Research laboratories that steer remote manipulators, or study touch, need a six-axis delta haptic device: a desktop machine whose handle one hand moves and turns while the machine pushes back. The operator must feel a distant contact, not the machine's own friction or play. An instrument maker will build it in small yearly batches.

It stands with its electronics on a laboratory bench, indoors and dry, and runs for hours at a time. It connects to a host computer by USB. The electronics' front and rear panels follow IEC 60297, 84 HP wide and 3U high, because the laboratories keep such panels. An emergency stop for a standard 22 mm panel hole must be within reach. When power is lost, the handle may sink but not drop. Parts that wear must be changeable on the bench with hand tools, with the motors left in place.

The maker has a general machine shop with sheet-metal work, plastics, casting and printing suppliers, surface treatment, electronics assembly and a catalogue trade in standard parts.

| Need | Target or limit |
|---|---|
| Yearly volume | 25 |
| Force at the handle, any direction | 20 N continuous |
| Torque at the handle, each axis | 0.2 Nm continuous |
| Travel across, at mid-depth | circle of 320 mm |
| Travel in depth, on the centre line | 250 mm |
| Rotation | 20° each way about three axes, also combined |
| Smallest measured step | 0.03 mm and 0.04° |
| Bench area, with plugs and cables | 600 x 600 mm |
| Height, with all movement | 800 mm |
| Mass, complete | 25 kg |
| Supply | 230 V, 500 W |
| Sinking speed without power | 0.2 m/s |

# The design

**What the hand asks of the arms**

1. *Geometry.* Three arms pivot 144 mm from the centre. Each is 160 mm long to its elbow and drives the platform through a pair of 280 mm rods. Near mid-depth, 220 mm before the plate, a 160 mm move straight toward or away from an arm puts that arm at -9° or 82°; at 257 mm, the middle, it stands at 4° or 87°. On the centre line, 130 to 385 mm before the plate takes 8° to 79°. The stops stand at -22° and 95°.

2. *The worst load.* The handle gives 20 N and the arms also carry about 10 N of platform and rods. With the platform 160 mm below centre, lifting 30 N takes 34 N in the top pair of rods, which pass 155 mm from the pivot: 34 x 0.155 = 5.3 Nm. The arm's own weight and the least favourable depth and direction bring this to an estimated 5.8 Nm.

**Torque without friction or play**

3. *Rope, not gears.* A gearbox of this ratio would put tooth play and friction into the hand. Stainless wire rope wound on drums has no play while it stays tight.

4. *Two rope stages, not one.* The 40 mm coreless motor gives 0.18 Nm at 3 A, so 5.8 Nm needs 32 to 1. From a 12.5 mm capstan, one stage would need a sector 400 mm across. Two stages give (55 / 12.5) x (150.8 / 20) = 33.2 to 1 with a sector of 75 mm radius, and 6.0 Nm at the arm.

5. *Rope sizes.* Both small drums bend their rope at 25 rope diameters: 0.5 mm rope at 12.5 mm and 0.8 mm rope at 20 mm. At the 3.2 A trip the capstan pulls 0.192 / 0.00625 = 31 N. Even with the whole 16 N setting added, that is 47 N against 210 N at break. The second stage pulls 45 + 84 / 2 = 87 N against 550 N. Each stage has two ropes: one winds on while the other winds off. A spring tensioner in the first wheel and a threaded stud on the sector take up stretch. One way, though, more than 16 N slackens the first stage's fixed rope, and the tensioner's washer moves 0.2 mm before it lands: 0.15 mm at the elbow. Its spring must be strengthened to hold over 31 N.

6. *Pivot and drum.* Each arm turns on two 608 bearings, preloaded by a 90 N wave washer. The drum runs on two 686 bearings on a shoulder screw, which seats in a steel bush because its clamping pressure would crush the aluminium bracket. A round dowel and a diamond pin, 43 mm apart, place each bracket on the plate.

**Joints that lean far**

7. *Open cups, not rod ends.* A 160 mm sideways move leans a 280 mm rod by 35°, more than ordinary rod ends allow. The rods therefore carry acetal cups that sit on 5 mm steel balls, and the arms' stops let them lean 50°. Two tension springs hold each pair together. An overload springs the rods off instead of bending them, and they are set back by hand.

**Turning the knob**

8. *Parallel wrist.* In a nested gimbal, some motors would ride on moving rings. Twenty degrees is little enough for three cranks and links, so all three gear motors stand still on the platform. They weigh 125 g each, which the arms must carry.

9. *Torque.* A motor gives 0.29 Nm on a 12 mm crank, or 24 N in the link. In the neutral pose the weakest axis has a lever of about 17 mm: 0.4 Nm. Gearheads are accepted here because direct 15 mNm motors would give only a twentieth of that. But their play and friction reach the hand, which the brief rules out. Before release, two rope stages, as in the arms, must replace each gearhead and have their play measured. Combined tilt shortens the lever to an estimated 11 mm, so together they need more than 0.2 / (0.015 x 11 / 12) = 14.5 to 1; their room on the platform and their mass, which the arms must carry, have to be worked out.

10. *Pivot.* The knob turns on a 12 mm ball at its rim, so the links clear its edge. Two tilts of 20° together make 28°. A conical stop in the bronze cap meets the post at 29°. Hardened pins, and the wrist body on one side of the lower crank, stop the cranks short of their dead centres.

**Standing within 600 mm**

11. *Device on top of its controller.* Side by side, the 449 mm case and the 245 mm base need 694 mm; one behind the other they need 760 mm. Stacked, they need the case's width, and a beam carries the lid under the device's rear end. Loose on the lid, the device would lift a foot at an estimated 30 N in the worst pose and direction. Four M5 screws therefore pass through the base, 3 mm steel spacers and the lid into the front rail and the beam. The whole could still tip over the case's front feet: a hand that pulls the raised handle with 100 N turns it with 100 x 0.6 = 60 Nm, and its weight holds back an estimated 20 Nm. Two aluminium blocks under the rear rail are therefore screwed to the bench, and together hold (60 - 20) / 0.373 = 107 N. They end 0.5 mm above the bench, so that their screws press the rubber feet down.

12. *One column.* A 30 x 3 mm aluminium tube, clamped at both ends, carries the 8 mm plate with all three drives and leaves the space behind open for leads. It is also soft in twist. At full reach, 20 N sideways acts 479 mm from the column, and the 113 mm of free tube twists enough to move the knob 0.4 mm. The encoders don't see this. A wider tube, with clamps to match, must be worked out before release.

**Stopping and power**

13. A 36 V supply feeds the amplifiers through an 8 A fuse and two relays in series, one for each contact of the stop button. A resistor takes what the hand feeds back. Without power, relays lay each winding on 1 ohm. A friction brake would hold the arms but add weight and drag, so there is none.

**Cables**

14. Two 6 mm cables run from the wrist along the lower arms to a junction box on the base, one for current and one for signals. Two 7 mm trunks join the box to the controller. One panel socket is male and the other female, so the trunks can't be swapped.

**Making 25 a year**

No piece justifies a mould or die.

- Base, brackets, sectors, clamps, platform and wrist body: milled from 6061-T6. Bearing seat, motor seat and bush hole of a bracket are cut in one set-up, so they stay parallel.
- Pivot shafts, bushes, crossbars and centre post: turned from tempered 42CrMo4.
- Capstans: turned from stainless steel. Drums: turned from aluminium. Rope grooves are cut in the same chucking as the bore or a bearing seat.
- Plate and cranks: laser-cut, then drilled in a jig.
- Covers and panels: 5052 sheet, laser-cut; only the covers are folded.
- Column, arm tubes, rails, beam and bench blocks: sawn stock; the rails' steps and the blocks' height are milled.
- Ball cups and seat: acetal, turned.
- Junction box: sintered PA12, because its windows and bosses need no tool.
- Bought: motors with encoders, bearings, ropes with swaged ends, rod ends, supplies, switches, connectors and screws.

**Assembly and service**

1. Fit supplies and amplifier boards to the bottom cover; add the frame and the bench blocks, then the processor board, panels and lid.
2. Build each drive on the bench: stop, bush, bearings, motor, drum, guard, then arm.
3. Screw junction box and column foot to the base and clamp the column. Screw the head to the plate, clamp it on the column and add the drives.
4. Build the wrist and bolt it to the platform.
5. Set the rods on their balls, hook in the springs, stand the device on its controller, screw it down and plug the cables.
6. Calibrate with the platform's seat on the post above the plate's centre.

Ropes are wound and changed with the guard off; motor, drum and arm stay on. At the laboratory, two 5 mm screws from the box hold the blocks to the bench; they go in with the trunks unplugged.

**Check against the brief**

- 25 a year: met; no moulds or dies.
- 20 N: to be tested. The margin is 6.0 against an estimated 5.8 Nm, and bearing and rope friction must fit into it, as must any weight that the wrist's rope stages add.
- 0.2 Nm: 0.4 Nm in the neutral pose with the gearheads; to be tested at combined tilt, with the ropes too.
- 320 mm circle and 250 mm depth: met; 255 mm in depth, with all arms inside their stops.
- 20° about three axes: the tilt stop allows it; the combined turn is to be tested.
- 0.03 mm: missed while a tensioner gives way, by 0.15 mm at the elbow that the encoders don't see; otherwise to be tested. 132,700 counts a turn give 0.012 mm in depth at the centre, before rope stretch.
- 0.04°: missed. A count is 0.007° at the crank, but gearheads of this size add about 1° of play, which the motors' encoders don't see.
- Bench area: met, 449 x about 525 mm for what stands on the bench; above it, the arms and the handle reach further.
- Height: met, about 717 mm with the top arm upright.
- Mass: estimated at 21 to 22 kg; to be weighed.
- Supply: met. The fuse limits the drives to 36 x 8 = 288 W, and logic adds 15 W.
- Sinking speed: estimated at 0.15 m/s; to be tested.
- Friction and play: missed, by the gearheads and the tensioners; the arms' friction is to be measured.
- Hours at a time: not shown; the heat of motors and case must be worked out.
- Panels: missed. Their screws stand 410 mm apart, not 81 x 5.08 = 411.5 mm, and the opening is 426.0 mm, not 84 x 5.08 = 426.7 mm. Posts, rails and panels must be redrawn to take a laboratory's own.
- Stop button and USB: met, with a 22.3 mm hole in the front panel's middle and a type B socket at the rear.
- Wearing parts: met for the ropes and, by changing whole rods, for the ball cups; to be tested for the knob's ball seat and the motors' brushes.

Two weak spots remain besides the column, the tensioners and the wrist's gearheads. The case needs its two screws in the bench: without them the whole tips at an estimated 20 / 0.6 = 33 N. Software limits the force to 25 N, but that doesn't hold back a hand that pulls harder. Before release, a pull at the handle in the worst pose must prove these screws and those of the base. Whether the benches may be drilled must be asked of the laboratories; no answer is in yet. The rest leg lands on the base only from within about 165 mm of the plate; from further out the wrist sinks until the lower rods lie on the base's corners. Those corners need soft pads, and the landing must be tested.

The model that follows still has the gearheads, and none of the other changes called for here.

design.py (build123d, millimetres) builds the pieces and their assembly, and ends with product, the parts list, where each made piece names the folder of its shop programs. Its other words: bodies: what moves as one, the first standing still; joins: how the copies of a body hold; joints: a tree, each at 0 in the pose drawn; stops: copies that meet at the end of a range; loops: pins that close a linkage; couples: gears, screws, belts and cables; springs: their two ends; cables: drawn only; order: each copy with the way it comes from, and how far; show: about six seconds of the product at work; yearly: how many are made in a year; spec: the ratings, loads, sizes and flows of such a product; drives: what moves each axis; tools: tool points with their payload. Part 1 of 4:

FILE: design.py
"""Six-axis delta haptic device, standing on its controller."""

from collections import namedtuple
from math import acos, asin, atan2, ceil, cos, degrees, hypot, radians, sin, sqrt, tan

from build123d import *


# ---------------------------------------------------------------- holes
PITCH = {2: 0.4, 2.5: 0.45, 3: 0.5, 4: 0.7, 5: 0.8, 6: 1.0, 8: 1.25}
CLEARANCE = {2: 2.4, 2.5: 2.9, 3: 3.4, 4: 4.5, 5: 5.5, 6: 6.6}
HEAD = {2: 3.8, 2.5: 4.5, 3: 5.5, 4: 7, 5: 8.5, 6: 10}
SINK = 2.24  # ISO 10642: head diameter over thread diameter
REAM_STOCK = 0.2
POINT = 118
UP, DOWN, RIGHT, LEFT, BACK, FORE = (0, 0, 1), (0, 0, -1), (1, 0, 0), (-1, 0, 0), (0, 1, 0), (0, -1, 0)
FROM_ZERO = (Align.CENTER, Align.CENTER, Align.MIN)

# A drilled hole. size, reach: the thread or reamed diameter and its length. bore: diameter and depth of a counterbore.
Drilling = namedtuple("Drilling", "at along d depth through finish size reach sink bore", defaults=(True, None, 0, 0, 0, None))


def plain(at, along, d, depth, **more):
    return Drilling(at, along, d, depth, **more)


def clear(at, along, m, depth, sunk=False, bore=None):
    return Drilling(at, along, CLEARANCE[m], depth, sink=round(SINK * m, 2) if sunk else 0, bore=bore)


def tapped(at, along, m, length, through=False, bore=None):
    return Drilling(at, along, round(m - PITCH[m], 2), length if through else round(length + 3 * PITCH[m], 1), through, "tap", m, length, bore=bore)


def reamed(at, along, d, length, through=True, lead=0):
    return Drilling(at, along, round(d - REAM_STOCK, 1), length if through else length + 1, through, "ream", d, length, round(d + 2 * lead, 1) if lead else 0)


def drill(holes):
    """Cuts a list of holes into the part that is being built."""
    for h in holes:
        with Locations(Plane(h.at, z_dir=h.along)):
            if h.finish:
                Cylinder(h.size / 2, h.reach, align=FROM_ZERO, mode=Mode.SUBTRACT)
            if not (h.finish and h.through):
                Cylinder(h.d / 2, h.depth, align=FROM_ZERO, mode=Mode.SUBTRACT)
            if h.sink:
                Cone(h.sink / 2, 0, h.sink / 2, align=FROM_ZERO, mode=Mode.SUBTRACT)
            if h.bore:
                Cylinder(h.bore[0] / 2, h.bore[1], align=FROM_ZERO, mode=Mode.SUBTRACT)
            if not h.through:
                with Locations((0, 0, h.depth)):
                    Cone(h.d / 2, 0, h.d / 2 / tan(radians(POINT / 2)), align=FROM_ZERO, mode=Mode.SUBTRACT)


def polar(r, angle, z=0):
    return (r * cos(radians(angle)), r * sin(radians(angle)), z)


def corners(x, y):
    return [(-x, -y), (x, -y), (x, y), (-x, y)]


def half_section(*points):
    """The closed outline (radius, height) of a turned piece, in the XZ plane."""
    with BuildSketch(Plane.XZ, mode=Mode.PRIVATE) as section:
        with BuildLine():
            Polyline(*points, close=True)
        make_face()
    return section.sketch


def slab(x0, x1, y0, y1, z0, z1, mode=Mode.ADD):
    with Locations((x0, y0, z0)):
        Box(x1 - x0, y1 - y0, z1 - z0, align=Align.MIN, mode=mode)


def disc(d, z0, z1, mode=Mode.ADD, at=(0, 0)):
    with Locations((at[0], at[1], z0)):
        Cylinder(d / 2, z1 - z0, align=FROM_ZERO, mode=mode)


LEAD = 0.4  # lead-in chamfer of bores and shaft ends

# ---------------------------------------------------------------- controller case: 19 inch, 3U
CASE_W, CASE_H, CASE_D = 449, 133, 400
CASE_FOOT, CASE_FOOT_D = 12, 24
CASE_TOP, CASE_MID = CASE_FOOT + CASE_H, CASE_FOOT + CASE_H / 2
COVER_T, COVER_R, COVER_LIP = 1.5, 1.5, 14
SIDE_T, SIDE_H = 2.5, 127
POST_W, POST_NOSE, POST_D = 11.5, 4, 32
COVER_L = CASE_D - 2 * POST_NOSE - 0.4
RAIL_L = CASE_W - 2 * POST_W
RAIL_H, RAIL_D, RAIL_LIP = 12, 20, 2  # rail section
RAIL_SCREW_Y, RAIL_COVER_Y, RAIL_COVER_X = 15, 12, (-90, 90)
PANEL_W, PANEL_H, PANEL_T, PANEL_SET = 425.6, 128.5, 2.5, 0.5  # IEC 60297: 84 HP, 3U
PANEL_SCREWS = corners(205, 61.25)
BEAM_W, BEAM_H, BEAM_Y = 10, 15, 130  # carries the lid under the device's rear end
DECK_X, DECK_Y = 103, 14  # the screws that hold the device's base: to each side, and from the front in the front rail
BENCH_W, BENCH_H, BENCH_Y, BENCH_GRIP, BENCH_SCREW_Y = 25, 11.5, (-10, 44), 4, 30  # blocks under the rear rail, which are screwed to the bench
SIDE_SCREW_Y, SIDE_SCREW_Z = 26, 57.5  # under the covers' lips
STOP_X, LAMP_X, BUTTON_X = 0, 120, 170
STOP_HOLE, LAMP_HOLE, BUTTON_HOLE = 22.3, 6, 19.2  # IEC 60947-5-1: 22.3 for the stop button
CASE_FEET = corners(190, 155)
# Rear panel, seen from behind, about its middle
INLET_AT, INLET_CUT, INLET_PITCH = (160, 5), (28, 48), 40  # IEC 60320 C14
FAN_AT, FAN_SIZE, FAN_PITCH, FAN_T, FAN_HOLE = (-10, 10), 60, 50, 25, 4.4
DSUB_AT, DSUB_CUT, DSUB_PITCH, DSUB_HOLE = [(-90, 20), (-150, 20)], (28.8, 11.4), 33.3, 3.1  # IEC 60807: shell size A, 15 pins, mounted from outside
DSUB_MALE, DSUB_FEMALE, DSUB_SHELL_L, DSUB_FLANGE, DSUB_MATED = (26.2, 9.3), (24.7, 7.9), 6, (39.2, 12.6, 1), 6.4  # mated: from flange to flange
USB_CUT = (14, 13)  # USB type B
# Floor of the case, about its middle
FLOOR = CASE_FOOT + COVER_T
SUPPLY_AT, SUPPLY_SIZE, SUPPLY_SCREWS = (-141, 5), (127, 230, 41), corners(40, 85)
LOGIC_AT, LOGIC_SIZE, LOGIC_SCREWS = (-40, 100), (51, 62, 28), [(0, -20), (0, 20)]
DUMP_AT, DUMP_SIZE, DUMP_FEET, DUMP_SCREWS = (196, 40), (14, 49, 15), (29, 2.5), [(-10.7, -19.85), (10.7, 19.85)]  # the brake resistor
CUT_OUT_W, CUT_OUT_TAB, CUT_OUT_BODY, CUT_OUT_LEADS = 10, (2.8, 3.7, 1.3), (9, 4.5), (8, 5.08)  # its thermal switch, TO-220: tab before and behind its hole; body; leads and their pitch
FLOOR_EARTHS, REAR_EARTH, LID_EARTH, EARTH_HOLE = [(-140, 160), (-95, 155)], (115, -25), (100, 146), 4
VENT_W, VENT_L, VENT_PITCH, VENT_COUNT, VENT_AT = 4, 40, 10, 21, (70, -150)
STANDOFF_H, STANDOFF_D, CLINCH_D = 18, 4.2, 5.4
BOARD_T = 1.6
BOARD_Z = CASE_FOOT + STANDOFF_H
AMP_AT, AMP_SIZE, AMP_SCREWS = [(-10, -50), (115, -50)], (140, 90), corners(65, 39)
BRIDGE_X = (-38, 2, 42)
AMP_PLUGS = {"power": (-48, -35), "motors": (-12, -35), "control": (36, -35)}
DSP_AT, DSP_SIZE, DSP_SCREWS = (125, 146), (140, 100), [(x, y - 8) for x, y in corners(65, 37)]
DSP_PLUGS = {"logic": (-56, 42), "drive in": (-60, 12), "drive 1": (-60, -8), "drive 2": (-60, -28), "control 1": (2, -42), "control 2": (36, -42),
             "encoders": (9.3, 42), "stop": (-24, -42), "panel": (62, -11), "dump": (-46, -42), "cut-out": (-12, -33), "fan": (-42, 42), "usb": (48, 39)}

RAIL_MID = COVER_T + RAIL_H / 2
RAIL_HOLES = ([tapped((s * RAIL_L / 2, RAIL_SCREW_Y, -RAIL_MID), (-s, 0, 0), 4, 10) for s in (-1, 1)]
              + [tapped((x, PANEL_SET + PANEL_T, z - CASE_H / 2), BACK, 2.5, 6.5) for x, z in PANEL_SCREWS[2:]]
              + [tapped((x, RAIL_COVER_Y, -COVER_T), DOWN, 3, RAIL_H, through=True) for x in RAIL_COVER_X]
              + [tapped((s * DECK_X, DECK_Y, -COVER_T), DOWN, 5, RAIL_H, through=True) for s in (-1, 1)])  # used in the upper front rail; all four are alike
POST_CORE = COVER_T + SIDE_T
POST_RAIL_HOLES = [clear((POST_CORE, RAIL_SCREW_Y, s * (CASE_H / 2 - RAIL_MID)), RIGHT, 4, POST_W - POST_CORE, sunk=True) for s in (-1, 1)]
POST_HOLES = POST_RAIL_HOLES + [tapped((POST_CORE, SIDE_SCREW_Y, s * SIDE_SCREW_Z), RIGHT, 3, POST_W - POST_CORE, through=True) for s in (-1, 1)]
BEAM_L = CASE_W - 2 * POST_CORE
BEAM_HOLES = ([tapped((s * BEAM_L / 2, 0, 0), (-s, 0, 0), 3, 7) for s in (-1, 1)]
              + [tapped((x, 0, BEAM_H / 2), DOWN, 3, 7.5) for x in RAIL_COVER_X]
              + [tapped((s * DECK_X, 0, BEAM_H / 2), DOWN, 5, BEAM_H, through=True) for s in (-1, 1)])
BENCH_HOLES = [clear((0, 0, -BENCH_H), UP, 3, BENCH_H, bore=(7, BENCH_H - BENCH_GRIP)), clear((0, BENCH_SCREW_Y, -BENCH_H), UP, 5, BENCH_H)]  # to the rail, and to the bench
SIDE_POST_HOLES = [clear((x, y, SIDE_T), DOWN, 3, SIDE_T, sunk=True) for x, y in corners(CASE_D / 2 - SIDE_SCREW_Y, SIDE_SCREW_Z)]
SIDE_BEAM_HOLES = [clear((s * BEAM_Y, SIDE_SCREW_Z, SIDE_T), DOWN, 3, SIDE_T, sunk=True) for s in (-1, 1)]  # one for each hand
COVER_SCREWS = corners(RAIL_COVER_X[1], CASE_D / 2 - RAIL_COVER_Y)
LID_SCREWS = COVER_SCREWS + [(x, BEAM_Y) for x in RAIL_COVER_X]
AMP_FRAMES = [Pos(x, y) * Rot(0, 0, -90) for x, y in AMP_AT]
on_floor = lambda frames, points: [tuple((f * Pos(*p)).position)[:2] for f in frames for p in points]
STANDOFFS = on_floor(AMP_FRAMES, AMP_SCREWS) + on_floor([Pos(*DSP_AT)], DSP_SCREWS)
SUPPLY_FLOOR_SCREWS, LOGIC_FLOOR_SCREWS = on_floor([Pos(*SUPPLY_AT)], SUPPLY_SCREWS), on_floor([Pos(*LOGIC_AT)], LOGIC_SCREWS)
DUMP_FLOOR_SCREWS = on_floor([Pos(*DUMP_AT)], DUMP_SCREWS)
INLET_SCREWS = [(INLET_AT[0] + s * INLET_PITCH / 2, INLET_AT[1]) for s in (-1, 1)]
FAN_SCREWS = [(FAN_AT[0] + x, FAN_AT[1] + y) for x, y in corners(FAN_PITCH / 2, FAN_PITCH / 2)]
JACK_POSTS = [(x + s * DSUB_PITCH / 2, y) for x, y in DSUB_AT for s in (-1, 1)]
USB_AT = (-DSP_AT[0] - DSP_PLUGS["usb"][0], BOARD_Z + BOARD_T + 5.5 - CASE_MID)


def cover_channel():
    """Section of both covers: outside face at z = 0, lips toward +z."""
    with BuildSketch(Plane.XZ, mode=Mode.PRIVATE) as section:
        Rectangle(CASE_W, COVER_LIP, align=(Align.CENTER, Align.MIN))
        fillet(section.vertices().group_by(Axis.Y)[0], COVER_R + COVER_T)
        with Locations((0, COVER_T)):
            RectangleRounded(CASE_W - 2 * COVER_T, 2 * COVER_LIP, COVER_R, align=(Align.CENTER, Align.MIN), mode=Mode.SUBTRACT)
    return section.sketch


def make_top_cover():
    with BuildPart() as cover:
        extrude(cover_channel(), COVER_L / 2, both=True)
        with Locations(*LID_SCREWS):
            Hole(CLEARANCE[3] / 2)
        with Locations(*[(x, y + BASE_Y - CASE_D / 2) for x, y in BASE_SCREWS]):
            Hole(CLEARANCE[5] / 2)
        with Locations(LID_EARTH):
            Hole(EARTH_HOLE / 2)
    return cover.part


def make_bottom_cover():
    with BuildPart() as cover:
        extrude(cover_channel(), COVER_L / 2, both=True)
        with BuildSketch():
            for d, points in ((CLEARANCE[3], COVER_SCREWS + LOGIC_FLOOR_SCREWS + DUMP_FLOOR_SCREWS), (CLEARANCE[4], SUPPLY_FLOOR_SCREWS),
                              (STANDOFF_D, STANDOFFS), (CLINCH_D, CASE_FEET), (EARTH_HOLE, FLOOR_EARTHS)):
                with Locations(*points):
                    Circle(d / 2)
            with Locations(VENT_AT), GridLocations(VENT_PITCH, 0, VENT_COUNT, 1):
                SlotOverall(VENT_L, VENT_W, rotation=90)
        extrude(amount=COVER_T, mode=Mode.SUBTRACT)
    return cover.part


def make_side_panel():
    with BuildPart() as panel:
        with BuildSketch():
            Rectangle(COVER_L, SIDE_H)
        extrude(amount=SIDE_T)
        drill(SIDE_POST_HOLES + SIDE_BEAM_HOLES)
    return panel.part


def panel_blank():
    with BuildSketch(mode=Mode.PRIVATE) as blank:
        Rectangle(PANEL_W, PANEL_H)
        with Locations(*PANEL_SCREWS):
            Circle(CLEARANCE[2.5] / 2, mode=Mode.SUBTRACT)
    return blank.sketch


def make_front_panel():
    with BuildPart() as panel:
        extrude(panel_blank(), PANEL_T)
        for x, d in ((STOP_X, STOP_HOLE), (LAMP_X, LAMP_HOLE), (BUTTON_X, BUTTON_HOLE)):
            with Locations((x, 0)):
                Hole(d / 2)
    return panel.part


def make_rear_panel():
    with BuildPart() as panel:
        extrude(panel_blank(), PANEL_T)
        with BuildSketch():
            for points, size in (([INLET_AT], INLET_CUT), (DSUB_AT, DSUB_CUT), ([USB_AT], USB_CUT)):
                with Locations(*points):
                    RectangleRounded(*size, 1.5)
            with Locations(*DSUB_AT):  # the jack posts' holes open into the cut-out
                SlotCenterToCenter(DSUB_PITCH, DSUB_HOLE)
            for d, points in ((CLEARANCE[4], FAN_SCREWS), (CLEARANCE[3], INLET_SCREWS), (EARTH_HOLE, [REAR_EARTH])):
                with Locations(*points):
                    Circle(d / 2)
            for row in range(-3, 4):  # fan grille
                with Locations((FAN_AT[0], FAN_AT[1] + 7.5 * row)):
                    SlotOverall(round(2 * sqrt(28**2 - (7.5 * row) ** 2)), 4.5)
        extrude(amount=PANEL_T, mode=Mode.SUBTRACT)
    return panel.part


def make_corner_post():
    with BuildPart() as post:
        slab(0, POST_W, 0, POST_NOSE, -CASE_H / 2, CASE_H / 2)
        slab(POST_CORE, POST_W, POST_NOSE, POST_D, COVER_T - CASE_H / 2, CASE_H / 2 - COVER_T)
        drill(POST_HOLES)
    return post.part


RAIL_SECTION = [(0, 0), (0, -RAIL_LIP), (PANEL_SET + PANEL_T, -RAIL_LIP), (PANEL_SET + PANEL_T, -COVER_T - RAIL_H), (RAIL_D, -COVER_T - RAIL_H),
                (RAIL_D, -COVER_T), (POST_NOSE, -COVER_T), (POST_NOSE, 0)]


def make_rail():
    with BuildPart() as rail:
        with BuildSketch(Plane.YZ):
            Polygon(*RAIL_SECTION, align=None)
        extrude(amount=RAIL_L / 2, both=True)
        drill(RAIL_HOLES)
    return rail.part


def make_bench_block():
    with BuildPart() as block:
        slab(-BENCH_W / 2, BENCH_W / 2, BENCH_Y[0], BENCH_Y[1], -BENCH_H, 0)
        chamfer(block.edges().filter_by(Axis.Z), 2 * LEAD)
        drill(BENCH_HOLES)
    return block.part


def make_deck_beam():
    with BuildPart() as beam:
        Box(BEAM_L, BEAM_W, BEAM_H)
        drill(BEAM_HOLES)
    return beam.part


def bare_board(size, screws):
    with BuildPart() as board:
        with BuildSketch():
            Rectangle(*size)
            with Locations(*screws):
                Circle(3.2 / 2, mode=Mode.SUBTRACT)
        extrude(amount=BOARD_T)
    return board.part


def make_amplifier_board():
    return bare_board(AMP_SIZE, AMP_SCREWS)


def make_processor_board():
    return bare_board(DSP_SIZE, DSP_SCREWS)


# ---------------------------------------------------------------- base and column
BASE_W, BASE_L, BASE_H, BASE_Y = 245, 360, 28, 172
BASE_CORNER, BASE_EDGE, BASE_SLOPE = 14, 7, 7
PLINTH_H, PLINTH_INSET, PAD_T = 4, 5, 3
SPACER_D, SPACER_BORE = 10, 5.3  # between base and lid, as wide as the deck beam
BASE_SCREWS = corners(DECK_X, BEAM_Y + CASE_D / 2 - BASE_Y)
BASE_Z = CASE_TOP + PAD_T + PLINTH_H
BASE_TOP = BASE_Z + BASE_H
CENTRE_Z, PLATE_Y, PLATE_T = 406, 140, 8
COLUMN_D, COLUMN_WALL, COLUMN_Y = 30, 3, 179
CLAMP_W, CLAMP_H, CLAMP_GAP, CLAMP_CORNER = 58, 62, 0.5, 5
CAP_D, CAP_ROUND = 22, 12
CLAMP_SCREWS = corners(22, 21)
FOOT_W, FOOT_Y, FOOT_T, FOOT_BACK, FOOT_H = 78, (-33, 47), 11, 29, 75
FOOT_SCREWS = [(x, y + 7) for x, y in corners(32, 34.5)]
GUSSET_H, GUSSET_Y = 50, 36
HEAD_W, HEAD_T, HEAD_ROOF = 76, 15, 8
HEAD_SCREWS = corners(29, 29)
HEAD_CLAMP_Z = CLAMP_H / 2 - HEAD_W / 2  # the clamp's middle, from the plate's centre
FOOT_CLAMP_Z = FOOT_H - CLAMP_H / 2 - 1
COLUMN_TOP = HEAD_CLAMP_Z + CLAMP_H / 2 - HEAD_ROOF
COLUMN_L = CENTRE_Z + COLUMN_TOP - BASE_TOP - FOOT_T
HEAD_FACE = PLATE_Y + PLATE_T - COLUMN_Y
BOX_SIZE, BOX_WALL, BOX_Y = (84, 76, 32), 2, 270
BOX_FLANGE, BOX_SCREWS = (102, 3), corners(46.5, 32)
JUNCTION_SIZE, JUNCTION_Z, JUNCTION_SCREWS, JUNCTION_BOSS = (78, 70), 5, corners(35, 31), 7
# Micro-Fit 3.0 sockets at the board's edges, plugged from outside: poles, place of the mouth, and how it is turned from facing the rear
JUNCTION_SOCKETS = {"motor trunk": (12, (-13, 35), 0), "encoder trunk": (14, (12, 35), 0), "wrist motors": (6, (-39, -19), 90), "wrist encoders": (8, (39, -18.5), -90),
                    **{f"motor {k + 1}": (2, (-39, 19 - 11 * k), 90) for k in range(3)}, **{f"encoder {k + 1}": (4, (39, 20 - 12 * k), -90) for k in range(3)}}
FIT_PITCH, FIT_ENDS, FIT_H, FIT_DEPTH, FIT_PLUG_L = 3, 3.65, 7.4, 9.9, 7.6
FIT_PEG_D, FIT_PEG_BACK, FIT_PEG_IN = 3, 4.6, 3.65  # Molex 43045: one peg up to six poles, else two
fit_pegs = lambda poles: [(s * (FIT_PITCH * poles / 4 - FIT_PEG_IN), -FIT_PEG_BACK) for s in (-1, 1)] if poles > 6 else [(0, -FIT_PEG_BACK)]
BOX_WINDOW_W, BOX_WINDOW_Z = 55, (6, 19)
WRIST_CABLE_D, TRUNK_D, CLIP_WALL, CLIP_REACH = 6, 7, 1.5, 9
CABLE_CLIPS, TRUNK_CLIPS = [((-89, 122), 90), ((74, 88), -90)], [((-22, 164), 0), ((21, 164), 180)]  # place of the screw, and turn

BASE_DECK_HOLES = [clear((x, y, BASE_H), DOWN, 5, BASE_H + PLINTH_H, bore=(10, 5.5)) for x, y in BASE_SCREWS]
BASE_HOLES = (BASE_DECK_HOLES + [tapped((x, y + COLUMN_Y - BASE_Y, BASE_H), DOWN, 5, 11) for x, y in FOOT_SCREWS]
              + [tapped((x, y + BOX_Y - BASE_Y, BASE_H), DOWN, 3, 7) for x, y in BOX_SCREWS]
              + [tapped((*at, BASE_H), DOWN, 3, 7) for at, _ in CABLE_CLIPS + TRUNK_CLIPS])
FOOT_FLANGE_HOLES = [clear((x, y, FOOT_T), DOWN, 5, FOOT_T) for x, y in FOOT_SCREWS]
FOOT_HOLES = FOOT_FLANGE_HOLES + [tapped((x, CLAMP_GAP, FOOT_CLAMP_Z + z), BACK, 6, 16) for x, z in CLAMP_SCREWS]
HEAD_HOLES = ([tapped((x, HEAD_FACE, z), BACK, 5, 9.5) for x, z in HEAD_SCREWS]
              + [tapped((x, -CLAMP_GAP, HEAD_CLAMP_Z + z), FORE, 6, 16) for x, z in CLAMP_SCREWS])
CAP_HOLES = [clear((x, CAP_D, z), FORE, 6, CAP_D - CLAMP_GAP, bore=(11, 6.5)) for x, z in CLAMP_SCREWS]


def make_base():
    with BuildPart() as base:
        with BuildSketch():
            RectangleRounded(BASE_W, BASE_L, BASE_CORNER)
        extrude(amount=BASE_H, taper=BASE_SLOPE)
        fillet(base.edges().group_by(Axis.Z)[-1], BASE_EDGE)
        with BuildSketch():
            RectangleRounded(BASE_W - 2 * PLINTH_INSET, BASE_L - 2 * PLINTH_INSET, BASE_CORNER - PLINTH_INSET)
        extrude(amount=-PLINTH_H)
        drill(BASE_HOLES)
    return base.part


def make_column_foot():
    with BuildPart() as foot:
        with BuildSketch():
            with Locations((0, sum(FOOT_Y) / 2)):
                RectangleRounded(FOOT_W, FOOT_Y[1] - FOOT_Y[0], CLAMP_CORNER)
        extrude(amount=FOOT_T)
        slab(-CLAMP_W / 2, CLAMP_W / 2, CLAMP_GAP, FOOT_BACK, FOOT_T, FOOT_H)
        with BuildSketch(Plane.YZ):
            Polygon((FOOT_BACK, FOOT_T), (GUSSET_Y, FOOT_T), (FOOT_BACK, GUSSET_H), align=None)
        extrude(amount=CLAMP_W / 2, both=True)
        disc(COLUMN_D, FOOT_T, FOOT_H, Mode.SUBTRACT)
        drill(FOOT_HOLES)
    return foot.part


def make_column_head():
    with BuildPart() as head:
        with BuildSketch(Plane.XZ.offset(-HEAD_FACE)):
            RectangleRounded(HEAD_W, HEAD_W, CLAMP_CORNER)
        extrude(amount=-HEAD_T)
        with BuildSketch(Plane.XZ.offset(CLAMP_GAP)):
            with Locations((0, HEAD_CLAMP_Z)):
                RectangleRounded(CLAMP_W, CLAMP_H, CLAMP_CORNER)
        extrude(amount=-HEAD_FACE - CLAMP_GAP)
        disc(COLUMN_D, -HEAD_W / 2, COLUMN_TOP, Mode.SUBTRACT)
        drill(HEAD_HOLES)
    return head.part


def cap_outline():
    with BuildSketch(Plane.XZ.offset(-CAP_D), mode=Mode.PRIVATE) as outline:
        RectangleRounded(CLAMP_W, CLAMP_H, CLAMP_CORNER)
    return outline.sketch


def make_foot_cap():
    with BuildPart() as cap:
        extrude(cap_outline(), CAP_D - CLAMP_GAP)
        disc(COLUMN_D, -CLAMP_H / 2, CLAMP_H / 2, Mode.SUBTRACT)
        drill(CAP_HOLES)
    return cap.part


def make_head_cap():
    with BuildPart() as cap:
        extrude(cap_outline(), CAP_D - CLAMP_GAP)
        with BuildSketch(Plane.YZ) as side:
            Rectangle(2 * CAP_D, CLAMP_H)
            fillet(side.vertices().group_by(Axis.X)[-1].sort_by(Axis.Y)[-1], CAP_ROUND)
        extrude(amount=CLAMP_W, both=True, mode=Mode.INTERSECT)
        disc(COLUMN_D, -CLAMP_H / 2, CLAMP_H / 2 - HEAD_ROOF, Mode.SUBTRACT)
        drill(CAP_HOLES)
    return cap.part


def make_column():
    with BuildPart() as column:
        with BuildSketch():
            Circle(COLUMN_D / 2)
            Circle(COLUMN_D / 2 - COLUMN_WALL, mode=Mode.SUBTRACT)
        extrude(amount=COLUMN_L)
    return column.part


def make_junction_box():
    (w, d, h), board_top = BOX_SIZE, JUNCTION_Z + BOARD_T
    with BuildPart() as box:
        with BuildSketch():
            RectangleRounded(w, d, 3)
        extrude(amount=h)
        fillet(box.edges().group_by(Axis.Z)[-1], 1.5)
        with BuildSketch():
            RectangleRounded(BOX_FLANGE[0], d, 3)
        extrude(amount=BOX_FLANGE[1])
        with BuildSketch():
            RectangleRounded(w - 2 * BOX_WALL, d - 2 * BOX_WALL, 1)
        extrude(amount=h - BOX_WALL, mode=Mode.SUBTRACT)
        for at in JUNCTION_SCREWS:
            disc(JUNCTION_BOSS, board_top, h - BOX_WALL, at=at)
        with BuildSketch(Plane.XY.offset(BOX_WINDOW_Z[0])):  # a window for the plugs in each side and in the rear
            Rectangle(BOX_FLANGE[0], BOX_WINDOW_W)
            Rectangle(BOX_WINDOW_W, d, align=(Align.CENTER, Align.MIN))
        extrude(amount=BOX_WINDOW_Z[1] - BOX_WINDOW_Z[0], mode=Mode.SUBTRACT)
        drill([clear((x, y, 0), UP, 3, BOX_FLANGE[1]) for x, y in BOX_SCREWS] + [plain((x, y, board_top), UP, 2.3, 10, through=False) for x, y in JUNCTION_SCREWS])
    return box.part


def make_junction_board():
    with BuildPart() as board:
        add(bare_board(JUNCTION_SIZE, JUNCTION_SCREWS))
        for poles, at, turn in JUNCTION_SOCKETS.values():
            with Locations(Pos(*at) * Rot(0, 0, turn)), Locations(*fit_pegs(poles)):
                Hole(FIT_PEG_D / 2)
    return board.part


# ---------------------------------------------------------------- plate and arm drives
# A drive's frame: the origin on the pivot in the limb's middle plane, x outward, y toward the user, z along the pivot.
PLATE_SHORT, PLATE_LONG = 125, 225
SLOT_W, SLOT_FLOOR, SLOT_CORNER = 48, 66, 8
LIMB_ANGLES = (90, 210, 330)
PIVOT_R, PIVOT_BACK = 144, 30
PEG_D, PEG_L, PEG_TIP_D, PEG_TIP_L, PEG_TIP_IN, PEG_R = 10, 62, 6, 28, 10, 50
BRACKET_X, BRACKET_Y, BRACKET_Z = (-32, 24), (-114, PIVOT_BACK - PLATE_T), (25, 55)
BRACKET_SCREWS, BRACKET_DOWELS = [(-25, 47), (15, 32)], [(-25, 31), (15, 47)]  # x and z
DOWEL_D, DOWEL_L, DOWEL_IN = 4, 16, 8.5  # the first dowel is round and places the bracket; the second is a diamond pin and only clocks it
DIAMOND_D, DIAMOND_LAND, DIAMOND_FLANK = 3.98, 1, 30  # its lands lie across the line of the two holes, whose distance may so be 0.08 off
BRACKET_WIDE, NOTCH_W, NOTCH_Z, MOTOR_RECESS, MOTOR_Z = 31, 44, 44, 41, 37
STEP_Y, STEP_Z, WHEEL_ROOM, EAR_D, EAR_BLEND = -65, 33, 62, 16, 6.5  # the bracket is stepped back, so that capstan and wheel lie open; an ear carries the drum
MOTOR_D, MOTOR_L, MOTOR_PILOT, MOTOR_SHAFT, MOTOR_BOLTS = 40, 71, 15, 6, 30
ENCODER, TIE_Z, TIE_W = (41, 30, 16), (36, 54), 3.5
BEARING_BORE, BEARING_D, BEARING_W = 8, 22, 7  # ISO 15: 608
BEARING_Z, BEARING_SHOULDER, BEARING_SEAT = (27, 45), 1.5, BEARING_D - 0.01  # seat M7
JOURNAL_D, JOURNAL_RELIEF = BEARING_BORE - 0.01, (7.6, 1.3)  # ground to g6: the inner rings slide on it, so that the wave washer can move them
CIRCLIP_GROOVE, CIRCLIP_T = (23, 1.1), 1  # groove of DIN 472: 22
PILOT_D, FLANGE_D, FLANGE_T, SHOULDER_D, SHAFT_THREAD, SHAFT_END = 10, 24, 3, 11.5, 6, 63
WAVE_GAP = 1  # the nut seats on the journal's end and leaves this to the wave washer, which preloads the bearings
SECTOR_R, SECTOR_FLAT, SECTOR_CORNER, SECTOR_Z = 75, 18, 12, (9, 19)  # its rim runs 1.5 under the drum's wheel
SECTOR_EYES = [polar(66, -50)[:2], polar(65, -180)[:2], (-42, 10)]
# Two stages, each of two pre-stretched 7 x 19 stainless ropes with swaged ends: from the capstan to the drum's wheel, and from the drum's barrel to the sector
FINE_ROPE_D, ROPE_D = 0.5, 0.8  # 210 N and 550 N at break; set to 16 N and 45 N, they pull 44 N and 87 N at the motor's peak
DRUM_R, DRUM_ANGLE, DRUM_TO_MOTOR, MOTOR_ANGLE = 87, -68, 35.5, 184  # the rope's turns on two neighbouring drums stand 0.8 apart at least
DRUM_AT = polar(DRUM_R, DRUM_ANGLE)[:2]
MOTOR_AT = tuple(a + b for a, b in zip(DRUM_AT, polar(DRUM_TO_MOTOR, MOTOR_ANGLE)))
# A right-handed groove with a round bed, which two ropes share: each has its ball in a seat at one end, and one winds on as the other winds off.
# run: the diameter at the rope's middle, 25 times the rope's. seat, turns: the lower seat's height, and the turns to the upper one. dead: the turns that the lower rope always keeps
Groove = namedtuple("Groove", "rope run pitch r depth seat turns dead")
CAPSTAN_GROOVE, BARREL_GROOVE = Groove(FINE_ROPE_D, 12.5, 0.65, 0.27, 0.2, 20.6, 16, 2), Groove(ROPE_D, 20, 1.1, 0.43, 0.3, 10, 7, 2)
bed = lambda groove: groove.run - groove.rope
crest = lambda groove: round(bed(groove) + 2 * groove.depth, 2)
level = lambda groove, turns: groove.seat + groove.pitch * turns
ROPE_BALL, ROPE_SEAT, ROPE_SLOT, ROPE_EXIT = 1.9, (2, 2.2), (1, 1.6), 3  # the swaged ball lies sunk under the next turn: width and depth of its pocket and of the slot out of it; the slot's radius
CAPSTAN_D, CAPSTAN_Z, CAPSTAN_SET_Z = crest(CAPSTAN_GROOVE), (18.3, STEP_Z), 20.5  # the set screw lies under dead turns
BARREL_D, BARREL_Z, BARREL_RELIEF = crest(BARREL_GROOVE), (8, 18.5), 19
WHEEL_D, WHEEL_Z, WHEEL_SEAT = 54.5, (20.5, 32.5), 22.2  # large enough for a continuous 20 N; it stands out of the bracket's side
# The first stage's tensioner lies in the wheel's upper face. One rope leaves the rim round a bend and ends in a stud, whose hexagon slides in a channel.
# A spring pulls the stud; the nut is set until its washer stands just off the window's wall, on which it lands under load. 6 of take-up is left, and 3 to let out
TENSIONER_Y, TENSIONER_Z, TENSIONER_BEND, TENSIONER_TIP, TENSIONER_GAP = 14, 28.9, 5, 12, 0.2
FINE_STUD = (2, 22, 2.5, 1.4, 7)  # thread and its length, hexagon, shank and its length
CHANNEL_W, CHANNEL_FLOOR, NEST_X, NEST_W, NEST_RELIEF = 2.7, 1.5, (-3.5, 5.5), 4.4, (2, 8)  # the floor lies so far under the stud's axis; the spring's nest has a relief across its seat
KEEPER_AT, KEEPER_WASHER, KEEPER_BORE = (-9, 10.3), (3.2, 7, 0.5), (7.5, 2.15)  # a sunk washer laps over the channel and keeps the stud in it
WINDOW_Y, WINDOW_R, WINDOW_CORNER = 8, 24.5, 2.5  # for the nut's spanner; a second window balances the wheel
TENSIONER_SPRING, TENSIONER_WASHER = (4, 0.6, 11, 14.5), (2.2, 6, 0.5)
TENSIONER_L = NEST_X[1] - NEST_X[0] + TENSIONER_GAP
BEND_R = (WHEEL_D + FINE_ROPE_D) / 2 - TENSIONER_BEND
BEND_ANGLE = 180 - degrees(asin((TENSIONER_Y - TENSIONER_BEND) / BEND_R))
BEND_AT = polar(BEND_R, BEND_ANGLE)[:2]
DRUM_BEARING, DRUM_BORE = (6, 13, 5), 11  # ISO 15: 686
AXLE_L, AXLE_THREAD = 30, (5, 9.5)  # ISO 7379 shoulder screw, tightened to 4 Nm
AXLE_BUSH_D, AXLE_BUSH_FLANGE, AXLE_BUSH_PRESS = 10, (13, 4), 0.03  # the screw's shoulder seats in this steel bush, which holds its thread too
AXLE_BUSH_END = STEP_Z - 0.2  # it stands proud and keeps the drum's wave washer pressed, since shoulders are sold long and bearings narrow
WHEEL_RATIO, SECTOR_RATIO = round((WHEEL_D + FINE_ROPE_D) / CAPSTAN_GROOVE.run, 2), round((2 * SECTOR_R + ROPE_D) / BARREL_GROOVE.run, 2)
RATIO = WHEEL_RATIO * SECTOR_RATIO
# The ropes' ends on the sector. The lug leans, so that the stud's axis is the rope's tangent to the sector's corner
CORNER_AT = (sqrt((SECTOR_R - SECTOR_CORNER) ** 2 - (SECTOR_FLAT - SECTOR_CORNER) ** 2), SECTOR_FLAT - SECTOR_CORNER)
LUG_T, LUG_H, LUG_LEAN, LUG_BACK, STUD_Z, EYE_X, EYE_Z = 6, 4, 5, 58, 13.5, -54, 15
LUG = Pos(*CORNER_AT) * Rot(0, 0, -LUG_LEAN) * Pos(-LUG_BACK, SECTOR_CORNER + ROPE_D / 2)  # its front face, on the stud's axis
STUD, STUD_TIP = (3, 36, 4, 2.2, 10), -16  # as FINE_STUD; 18 of take-up is left, and 6 to let out
GUARD_D, GUARD_Z, GUARD_BOSS, GUARD_ANGLE, GUARD_GAP = 34, (9.5, 17.5), 10, -100, 1.4  # it keeps the rope on the sector's rim
GUARD_AT = polar(SECTOR_R + GUARD_GAP + GUARD_D / 2, GUARD_ANGLE)[:2]
STOP_R, STOP_ANGLE, STOP_PIN, STOP_L, STOP_OUT, BUFFER_D, STOP_GROOVE = 48, -78, 8, 28, 11.5, 20, (21, 7)
STOP_AT = polar(STOP_R, STOP_ANGLE)[:2]
ARM_SWING = (-22, 95)
ARM_W, ARM_WALL, ARM_CORNER, ARM_X = 22, 1.5, 0.5, (-12, 154)
ARM_SCREW_X, PLUG_L = (0, 20), 42
TUBE_ROOM = 0.4  # the raw tube has this much room in its seat, and plug and elbow block have it in the tube
ELBOW = (160, 11.5)
ARM_IN = ARM_W / 2 - ARM_WALL
BLOCK_W, BLOCK_X, BLOCK_Y, BLOCK_PIN, BLOCK_CHAMFER = 2 * ARM_IN - TUBE_ROOM, (134, 166), (3.5, 17.5), (144, 6.5), 0.8
BLOCK_SHOULDER = (ARM_X[1] + TUBE_ROOM, ARM_IN - TUBE_ROOM / 2)  # clear of the sawn end and the raw wall: the pin alone places the block, and epoxy fills the gaps
ARM_CLIP_X, ARM_CLIP_H = (125, 70), 4.3  # hold the wrist's cables on the backs of the lower arms

on_plate = lambda angle, x, z: tuple(a + b for a, b in zip(polar(PIVOT_R + x, angle, PLATE_T), polar(z, angle - 90)))
PLATE_BRACKET_HOLES = [clear(on_plate(a, x, z), DOWN, 5, PLATE_T, sunk=True) for a in LIMB_ANGLES for x, z in BRACKET_SCREWS]
PLATE_HEAD_HOLES = [clear((x, y, PLATE_T), DOWN, 5, PLATE_T, sunk=True) for x, y in HEAD_SCREWS]
PLATE_PEG_HOLE = clear((0, PEG_R, 0), UP, 5, PLATE_T)
PLATE_HOLES = PLATE_BRACKET_HOLES + PLATE_HEAD_HOLES + [PLATE_PEG_HOLE] + [reamed(on_plate(a, x, z), DOWN, DOWEL_D + 0.02, PLATE_T) for a in LIMB_ANGLES for x, z in BRACKET_DOWELS]
MOTOR_BOLT_AT = [polar(MOTOR_BOLTS / 2, a)[:2] for a in (30, 150, 270)]
MOTOR_HOLES = [clear((MOTOR_AT[0] + x, MOTOR_AT[1] + y, STEP_Z), UP, 3, MOTOR_Z - STEP_Z, sunk=True) for x, y in MOTOR_BOLT_AT]
BUSH_HOLE = reamed((*DRUM_AT, NOTCH_Z), DOWN, AXLE_BUSH_D, NOTCH_Z - STEP_Z, lead=0.3)
BRACKET_HOLES = (MOTOR_HOLES + [BUSH_HOLE, tapped((*GUARD_AT, BRACKET_Z[0]), UP, 4, MOTOR_Z - BRACKET_Z[0], through=True),
                                reamed((*STOP_AT, BRACKET_Z[0]), UP, STOP_PIN - 0.02, STOP_L - STOP_OUT + 0.5, False)]
                 + [tapped((x, BRACKET_Y[1], z), FORE, 5, 13.5) for x, z in BRACKET_SCREWS] + [reamed((x, BRACKET_Y[1], z), FORE, DOWEL_D - 0.02, DOWEL_IN + 0.5, False) for x, z in BRACKET_DOWELS])
SECTOR_HOLES = ([plain((x, y, SECTOR_Z[0]), UP, 4.5, SECTOR_Z[1] - SECTOR_Z[0]) for x, y in SECTOR_EYES]
                + [reamed((0, 0, ARM_W / 2), UP, PILOT_D, SECTOR_Z[1] - ARM_W / 2), tapped((ARM_SCREW_X[1], 0, ARM_W / 2), UP, 5, SECTOR_Z[1] - ARM_W / 2, through=True),
                   plain(tuple((LUG * Pos(-LUG_T, 0, STUD_Z)).position), polar(1, -LUG_LEAN), 3.2, LUG_T), tapped((EYE_X, SECTOR_FLAT, EYE_Z), FORE, 3, 6.5)])
ARM_HOLES = ([plain((x, 0, -ARM_W / 2), UP, 9, ARM_WALL) for x in ARM_SCREW_X] + [clear((x, 0, ARM_W / 2), DOWN, 5, ARM_WALL) for x in ARM_SCREW_X]
             + [reamed((*BLOCK_PIN, -ARM_W / 2), UP, 3.02, ARM_W)])
PLUG_HOLES = [clear((x, 0, TUBE_ROOM - ARM_IN), UP, 5, BLOCK_W, bore=(9, ARM_IN - TUBE_ROOM)) for x in ARM_SCREW_X]
CAPSTAN_HOLES = [tapped((CAPSTAN_D / 2, 0, CAPSTAN_SET_Z), LEFT, 2.5, CAPSTAN_D / 2 - 2, through=True)]
DRUM_HOLES = [tapped((*KEEPER_AT, WHEEL_Z[1]), DOWN, 3, 8.5, bore=KEEPER_BORE)]


def make_plate():
    reach = (PLATE_SHORT + 2 * PLATE_LONG) / (2 * sqrt(3))
    with BuildPart() as plate:
        with BuildSketch() as outline:
            Polygon(*[(Pos(polar(reach, a)) * Pos(polar(s * PLATE_SHORT / 2, a + 90))).position for a in LIMB_ANGLES for s in (-1, 1)], align=None)
            with PolarLocations(SLOT_FLOOR, 3, start_angle=LIMB_ANGLES[0]):
                RectangleRounded(reach, SLOT_W, SLOT_CORNER, align=(Align.MIN, Align.CENTER), mode=Mode.SUBTRACT)
            fillet([v for v in outline.vertices() if hypot(v.X, v.Y) > reach], 1.5)
        extrude(amount=PLATE_T)
        drill(PLATE_HOLES)
    return plate.part


PEG_HOLES = [tapped((0, 0, 0), UP, 5, 10), reamed((0, 0, PEG_L), DOWN, PEG_TIP_D, PEG_TIP_IN + 1, False)]


def make_calibration_post():
    with BuildPart() as post:
        disc(PEG_D, 0, PEG_L)
        chamfer(post.edges().filter_by(GeomType.CIRCLE), LEAD)
        drill(PEG_HOLES)
    return post.part


def make_calibration_tip():
    r, spigot = PEG_TIP_D / 2 + 0.5, PEG_TIP_D / 2 - 0.02
    with BuildPart() as tip:
        revolve(half_section((0, -PEG_TIP_IN), (spigot - LEAD, -PEG_TIP_IN), (spigot, LEAD - PEG_TIP_IN), (spigot, 0), (r, 0), (r, PEG_TIP_L - r + 0.5), (0.5, PEG_TIP_L), (0, PEG_TIP_L)), Axis.Z)
    return tip.part


def make_motor_bracket():
    z0, z1 = BRACKET_Z
    groove = CIRCLIP_Z
    (x0, x1), (y0, y1), notch = BRACKET_X, BRACKET_Y, (MOTOR_AT[1] - NOTCH_W / 2, MOTOR_AT[1] + NOTCH_W / 2)
    with BuildPart() as bracket:
        with BuildSketch(Plane.XY.offset(z0)) as outline:
            Polygon((x0, y1), (x0, y0), (BRACKET_WIDE, y0), (BRACKET_WIDE, notch[1]), (x1, y1), align=None)
            with Locations(DRUM_AT):
                Circle(EAR_D / 2)
            fillet([v for v in outline.vertices() if abs(v.X - BRACKET_WIDE) < 0.01 and abs(v.Y - DRUM_AT[1]) < EAR_D], EAR_BLEND)
        extrude(amount=z1 - z0)
        slab(x0, BRACKET_WIDE + EAR_D, *notch, NOTCH_Z, z1, Mode.SUBTRACT)
        disc(MOTOR_RECESS, MOTOR_Z, NOTCH_Z, Mode.SUBTRACT, MOTOR_AT)
        slab(x0, BRACKET_WIDE, y0, STEP_Y, z0, STEP_Z, Mode.SUBTRACT)
        disc(WHEEL_ROOM, z0, STEP_Z, Mode.SUBTRACT, DRUM_AT)
        disc(GUARD_BOSS, z0, STEP_Z, at=GUARD_AT)
        disc(MOTOR_PILOT + 0.02, STEP_Z, MOTOR_Z, Mode.SUBTRACT, MOTOR_AT)
        r, g = BEARING_SEAT / 2, CIRCLIP_GROOVE[0] / 2
        revolve(half_section((0, z0), (r - BEARING_SHOULDER, z0), (r - BEARING_SHOULDER, BEARING_Z[0]), (r, BEARING_Z[0]), (r, groove), (g, groove), (g, groove + CIRCLIP_GROOVE[1]),
                             (r, groove + CIRCLIP_GROOVE[1]), (r, z1 - LEAD), (r + LEAD, z1), (0, z1)), Axis.Z, mode=Mode.SUBTRACT)
        drill(BRACKET_HOLES)
    return bracket.part


SHAFT_HOLES = [tapped((0, 0, ARM_W / 2 + 0.5), UP, 5, 10)]
CIRCLIP_Z = BEARING_Z[1] + BEARING_W
NUT_Z = CIRCLIP_Z + WAVE_GAP
SHAFT_RELIEF, SHAFT_RELIEF_D = (NUT_Z, NUT_Z + 2), 4.6


def make_pivot_shaft():
    z0, z1, pilot, journal, stud = ARM_W / 2 + 0.5, SECTOR_Z[1], PILOT_D / 2 - 0.01, JOURNAL_D / 2, SHAFT_THREAD / 2
    neck, start = JOURNAL_RELIEF[0] / 2, BEARING_Z[0] + JOURNAL_RELIEF[1]
    with BuildPart() as shaft:
        revolve(half_section((0, z0), (pilot - LEAD, z0), (pilot, z0 + LEAD), (pilot, z1), (FLANGE_D / 2, z1), (FLANGE_D / 2, z1 + FLANGE_T), (SHOULDER_D / 2, z1 + FLANGE_T),
                             (SHOULDER_D / 2, BEARING_Z[0]), (neck, BEARING_Z[0]), (neck, start), (journal, start), (journal, NUT_Z - 0.3), (journal - 0.3, NUT_Z), (SHAFT_RELIEF_D / 2, NUT_Z),
                             (SHAFT_RELIEF_D / 2, SHAFT_RELIEF[1]), (stud, SHAFT_RELIEF[1]), (stud, SHAFT_END - 0.7), (stud - 0.7, SHAFT_END), (0, SHAFT_END)), Axis.Z)
        drill(SHAFT_HOLES)
    return shaft.part


def make_bearing_spacer():
    with BuildPart() as spacer:
        disc(BEARING_D - 0.2, BEARING_Z[0] + BEARING_W, BEARING_Z[1])
        disc(BEARING_D - 2 * BEARING_SHOULDER, *BEARING_Z, Mode.SUBTRACT)
    return spacer.part


CAPSTAN_BORE = reamed((0, 0, CAPSTAN_Z[1]), DOWN, MOTOR_SHAFT + 0.02, CAPSTAN_Z[1] - CAPSTAN_Z[0], lead=0.2)


def rope_groove(groove, z0, z1):
    """Cuts a rope's groove from end to end of a drum; it passes both seats on the -x side."""
    path = Helix(groove.pitch, groove.pitch, bed(groove) / 2 + groove.r)
    with BuildSketch(Plane.XZ, mode=Mode.PRIVATE) as section:
        with Locations((bed(groove) / 2 + groove.r, 0)):
            Circle(groove.r)
    turn = sweep(section.sketch, path, is_frenet=True, mode=Mode.PRIVATE)
    for n in range(-ceil((groove.seat - z0 + groove.r) / groove.pitch + 0.5), ceil((z1 + groove.r - groove.seat) / groove.pitch - 0.5)):
        with Locations((0, 0, level(groove, n + 0.5))):
            add(turn, mode=Mode.SUBTRACT)


def slot_floor(d, bed_d, way):
    """The floor of a rope's slot, from its pocket on a drum's -x side toward +y or -y: flat, then round into the rope's bed, then out along the tangent."""
    deep, centre = d / 2 - ROPE_SLOT[1], bed_d / 2 - ROPE_EXIT
    angle = 180 - way * degrees(acos((deep - ROPE_EXIT) / centre))
    meet = Vector(polar(bed_d / 2, angle))
    return [Vector(-deep, 0), Vector(-deep, polar(centre, angle)[1]), meet, meet + polar(sqrt(d * d - bed_d * bed_d) / 2 + ROPE_SLOT[0] / 2, angle - 90 * way)]


def rope_seat(d, bed_d, z, way):
    """Cuts the seat for a rope's end: the ball drops in from outside, and the rope pulls it against the slot's mouth."""
    start, bend, meet, end = slot_floor(d, bed_d, way)
    with BuildSketch(mode=Mode.PRIVATE) as slot:
        with BuildLine():
            Polyline(meet, end, (-d, end.Y), (-d, 0), start, bend)
            RadiusArc(bend, meet, way * ROPE_EXIT)
        make_face()
    extrude(Pos(0, 0, z) * slot.sketch, ROPE_SLOT[0] / 2, both=True, mode=Mode.SUBTRACT)
    with Locations(Plane((-d / 2, 0, z), z_dir=RIGHT)):
        Cylinder(ROPE_SEAT[0] / 2, ROPE_SEAT[1], align=FROM_ZERO, mode=Mode.SUBTRACT)


groove_seats = lambda groove: [(crest(groove), bed(groove), level(groove, turns), way) for turns, way in ((0, -1), (groove.turns, 1))]
CAPSTAN_SEATS, DRUM_SEATS = groove_seats(CAPSTAN_GROOVE), [*groove_seats(BARREL_GROOVE), (WHEEL_D, WHEEL_D, WHEEL_SEAT, 1)]


def capstan_blank():
    with BuildPart() as blank:
        disc(CAPSTAN_D, *CAPSTAN_Z)
        drill([CAPSTAN_BORE])
    return blank.part


def make_capstan():
    blank = capstan_blank()
    with BuildPart() as capstan:
        add(blank)
        rope_groove(CAPSTAN_GROOVE, *CAPSTAN_Z)
        drill(CAPSTAN_HOLES)
        for place in CAPSTAN_SEATS:
            rope_seat(*place)
    return capstan.part


def drum_blank():
    (z0, z1), (under, top), (_, outside, width) = BARREL_Z, WHEEL_Z, DRUM_BEARING
    barrel, relief, wheel, bore, fit, lead = BARREL_D / 2, BARREL_RELIEF / 2, WHEEL_D / 2, DRUM_BORE / 2, outside / 2 - 0.005, 0.3
    with BuildPart() as blank:
        revolve(half_section((fit + lead, z0), (barrel - LEAD, z0), (barrel, z0 + LEAD), (barrel, z1), (relief, z1), (relief, under), (wheel, under), (wheel, top), (fit + lead, top), (fit, top - lead),
                             (fit, top - width), (bore, top - width), (bore, z0 + width), (fit, z0 + width), (fit, z0 + lead)), Axis.Z)
    return blank.part

def make_rope_drum():
    blank, (under, top), nose, wall = drum_blank(), WHEEL_Z, TENSIONER_BEND - FINE_ROPE_D / 2, TENSIONER_Y + CHANNEL_W / 2
    with BuildPart() as drum:
        add(blank)
        rope_groove(BARREL_GROOVE, *BARREL_Z)
        for place in DRUM_SEATS:
            rope_seat(*place)
        with BuildSketch(Plane.XY.offset(top)):  # the rope's way from the rim to the stud
            with BuildLine():
                bend = CenterArc(BEND_AT, nose, 90, BEND_ANGLE - 90)
                Polyline(bend @ 1, polar(WHEEL_D / 2 + CHANNEL_W, BEND_ANGLE), (-WHEEL_D / 2, wall), (BEND_AT[0] + CHANNEL_W, wall), bend @ 0 + (CHANNEL_W, 0), bend @ 0)
            make_face()
        extrude(amount=TENSIONER_Z - FINE_ROPE_D / 2 - top, mode=Mode.SUBTRACT)
        with BuildSketch(Plane.XY.offset(top)), Locations((BEND_AT[0], TENSIONER_Y)):  # the stud's channel
            SlotOverall(-BEND_AT[0], CHANNEL_W, align=(Align.MIN, Align.CENTER))
        extrude(amount=TENSIONER_Z - CHANNEL_FLOOR - top, mode=Mode.SUBTRACT)
        with BuildSketch(Plane.XY.offset(top)), Locations((NEST_X[0], TENSIONER_Y)):  # the spring's nest
            Rectangle(NEST_X[1] - NEST_X[0], NEST_W, align=(Align.MIN, Align.CENTER))
            with Locations((NEST_RELIEF[0] / 2, 0)):
                SlotOverall(NEST_RELIEF[1], NEST_RELIEF[0], rotation=90)
        extrude(amount=TENSIONER_Z - NEST_W / 2 - top, mode=Mode.SUBTRACT)
        with BuildSketch(Plane.XY.offset(top)) as windows:
            with PolarLocations(0, 2), Locations((NEST_X[1], WINDOW_Y)):
                Rectangle(WINDOW_R, WINDOW_R, align=Align.MIN)
            Circle(WINDOW_R, mode=Mode.INTERSECT)
            fillet(windows.vertices(), WINDOW_CORNER)
        extrude(amount=under - top, mode=Mode.SUBTRACT)
        drill(DRUM_HOLES)
    return drum.part


AXLE_SEAT, AXLE_BUSH_TOP = BARREL_Z[0] + AXLE_L, NOTCH_Z + AXLE_BUSH_FLANGE[1]
AXLE_HOLE = tapped((0, 0, AXLE_BUSH_TOP), DOWN, AXLE_THREAD[0], AXLE_BUSH_TOP - AXLE_SEAT, through=True)


def make_axle_bush():
    shank, flange, pilot, lead = (AXLE_BUSH_D + AXLE_BUSH_PRESS) / 2, AXLE_BUSH_FLANGE[0] / 2, DRUM_BEARING[0] / 2, 0.3
    with BuildPart() as bush:
        revolve(half_section((pilot + lead, AXLE_BUSH_END), (shank - lead, AXLE_BUSH_END), (shank, AXLE_BUSH_END + lead), (shank, NOTCH_Z), (flange, NOTCH_Z), (flange, AXLE_BUSH_TOP - lead), (flange - lead, AXLE_BUSH_TOP),
                             (0, AXLE_BUSH_TOP), (0, AXLE_SEAT), (pilot, AXLE_SEAT), (pilot, AXLE_BUSH_END + lead)), Axis.Z)
        drill([AXLE_HOLE])
    return bush.part


def make_tensioner_spring():
    d, wire, *_ = TENSIONER_SPRING
    with BuildPart() as spring:
        disc(d, 0, TENSIONER_L)
        Hole(d / 2 - wire)
    return spring.part


def make_rope_guard():
    z0, z1 = GUARD_Z
    with BuildPart() as guard:
        revolve(half_section((0, z0), (GUARD_D / 2 - LEAD, z0), (GUARD_D / 2, z0 + LEAD), (GUARD_D / 2, z1), (GUARD_BOSS / 2, z1), (GUARD_BOSS / 2, BRACKET_Z[0]), (0, BRACKET_Z[0])), Axis.Z)
        Hole(CLEARANCE[4] / 2)
    return guard.part


def make_sector():
    z0, z1 = SECTOR_Z
    play = degrees((STOP_GROOVE[0] - BUFFER_D) / 2 / STOP_R)
    with BuildPart() as sector:
        with BuildSketch(Plane.XY.offset(z0)) as outline:
            Circle(SECTOR_R)
            with Locations((0, SECTOR_FLAT)):
                Rectangle(2 * SECTOR_R, SECTOR_R, align=(Align.CENTER, Align.MIN), mode=Mode.SUBTRACT)
            fillet(outline.vertices().group_by(Axis.Y)[-1], SECTOR_CORNER)
            with Locations(LUG * Pos(0, LUG_H)):
                Rectangle(LUG_T, SECTOR_FLAT, align=Align.MAX)
        extrude(amount=z1 - z0)
        with BuildSketch(Plane.XY.offset(z0)):  # the seat that keys the arm
            with Locations((ARM_X[0] - 4, 0)):
                RectangleRounded(2 * SECTOR_R, ARM_W + TUBE_ROOM, 3.5, align=(Align.MIN, Align.CENTER))
        extrude(amount=ARM_W / 2 - z0, mode=Mode.SUBTRACT)
        with BuildSketch(Plane.XY.offset(z1)):  # its ends are the arm's stops
            with BuildLine(mode=Mode.PRIVATE):
                track = CenterArc((0, 0), STOP_R, STOP_ANGLE - ARM_SWING[1] + play, ARM_SWING[1] - ARM_SWING[0] - 2 * play)
            SlotArc(track, STOP_GROOVE[0])
        extrude(amount=-STOP_GROOVE[1], mode=Mode.SUBTRACT)
        drill(SECTOR_HOLES)
    return sector.part


def make_arm_tube():
    with BuildPart() as tube:
        with BuildSketch(Plane.YZ.offset(ARM_X[0])):
            RectangleRounded(ARM_W, ARM_W, ARM_CORNER)
            Rectangle(2 * ARM_IN, 2 * ARM_IN, mode=Mode.SUBTRACT)
        extrude(amount=ARM_X[1] - ARM_X[0])
        drill(ARM_HOLES)
    return tube.part


def make_root_plug():
    with BuildPart() as plug:
        slab(ARM_X[0], ARM_X[0] + PLUG_L, -BLOCK_W / 2, BLOCK_W / 2, TUBE_ROOM - ARM_IN, ARM_IN)
        chamfer(plug.edges().filter_by(Axis.Z), 2 * LEAD)
        drill(PLUG_HOLES)
    return plug.part


# ---------------------------------------------------------------- parallelograms
BALL_SPAN, BALL_D, NECK_D, NECK_BLEND, BAR_D = 60, 5, 2.2, 0.6, 6  # the cups' rims clear the necks as far as the arms' stops let the rods lean
# The tie springs hold the cups on their balls; an overload of the rods springs them off.
BALL_PLAY, BAR_PLAIN = 0.04, BLOCK_W / 2 + 1
BAR_COLLAR, BAR_GROOVE = 7, (5.4, 3)  # the collar lies on the block or lug, and the set screw stands in the groove
ROD_L, ROD_D, ROD_WALL = 280, 8, 1
CUP_L, CUP_FLAT, CUP_RAMP, CUP_RAMP_X, CUP_SPIGOT, ROD_BORE = 14, 0.5, (5, 13), 4.1, 18, 6.35
BAIL_Z, BAIL_HOLE, BAIL_WIRE, BAIL_HALF, BAIL_BEND, BAIL_GAP = 28, 1.2, 1, 4.5, 2, 0.3
BAIL_BOW = BAIL_HALF + BAIL_BEND
BAIL_REACH = BAIL_BEND + BAIL_BOW + BAIL_WIRE / 2
SPRING_D, SPRING_WIRE, SPRING_COILS, SPRING_FREE = 5, 0.9, 30, 35
SPRING_L = BALL_SPAN - 2 * BAIL_REACH
BLOCK_HOLES = [reamed((*ELBOW, -BLOCK_W / 2), UP, BAR_D + 0.02, BLOCK_W, lead=0.2), reamed((*BLOCK_PIN, -BLOCK_W / 2), UP, 2.98, BLOCK_W),
               tapped((ELBOW[0], BLOCK_Y[0], 0), BACK, 3, ELBOW[1] - BLOCK_Y[0] - 2, through=True)]
ROD_HOLES = [plain((0, ROD_D / 2, z), FORE, BAIL_HOLE, ROD_D) for z in (BAIL_Z, ROD_L - BAIL_Z)]
CUP_HOLES = [plain((0, ROD_BORE / 2 + 0.1, BAIL_Z), FORE, BAIL_HOLE, ROD_BORE + 0.2)]


def make_elbow_block():
    with BuildPart() as block:
        with BuildSketch() as side:
            Polygon((BLOCK_X[0], BLOCK_Y[0]), (BLOCK_X[1], BLOCK_Y[0]), (BLOCK_X[1], BLOCK_Y[1]), (BLOCK_SHOULDER[0], BLOCK_Y[1]), BLOCK_SHOULDER, (BLOCK_X[0], BLOCK_SHOULDER[1]), align=None)
            chamfer(side.vertices().group_by(Axis.X)[-1] + side.vertices().group_by(Axis.X)[0], BLOCK_CHAMFER)
        extrude(amount=BLOCK_W / 2, both=True)
        drill(BLOCK_HOLES)
    return block.part


def ball_end(ball_r, neck_r, blend, centre):
    """Where a neck's blend starts, and where it meets the ball: two points (radius, height)."""
    drop = sqrt((ball_r + blend) ** 2 - (neck_r + blend) ** 2)
    share = ball_r / (ball_r + blend)
    return (neck_r, centre - drop), ((neck_r + blend) * share, centre - drop * share)
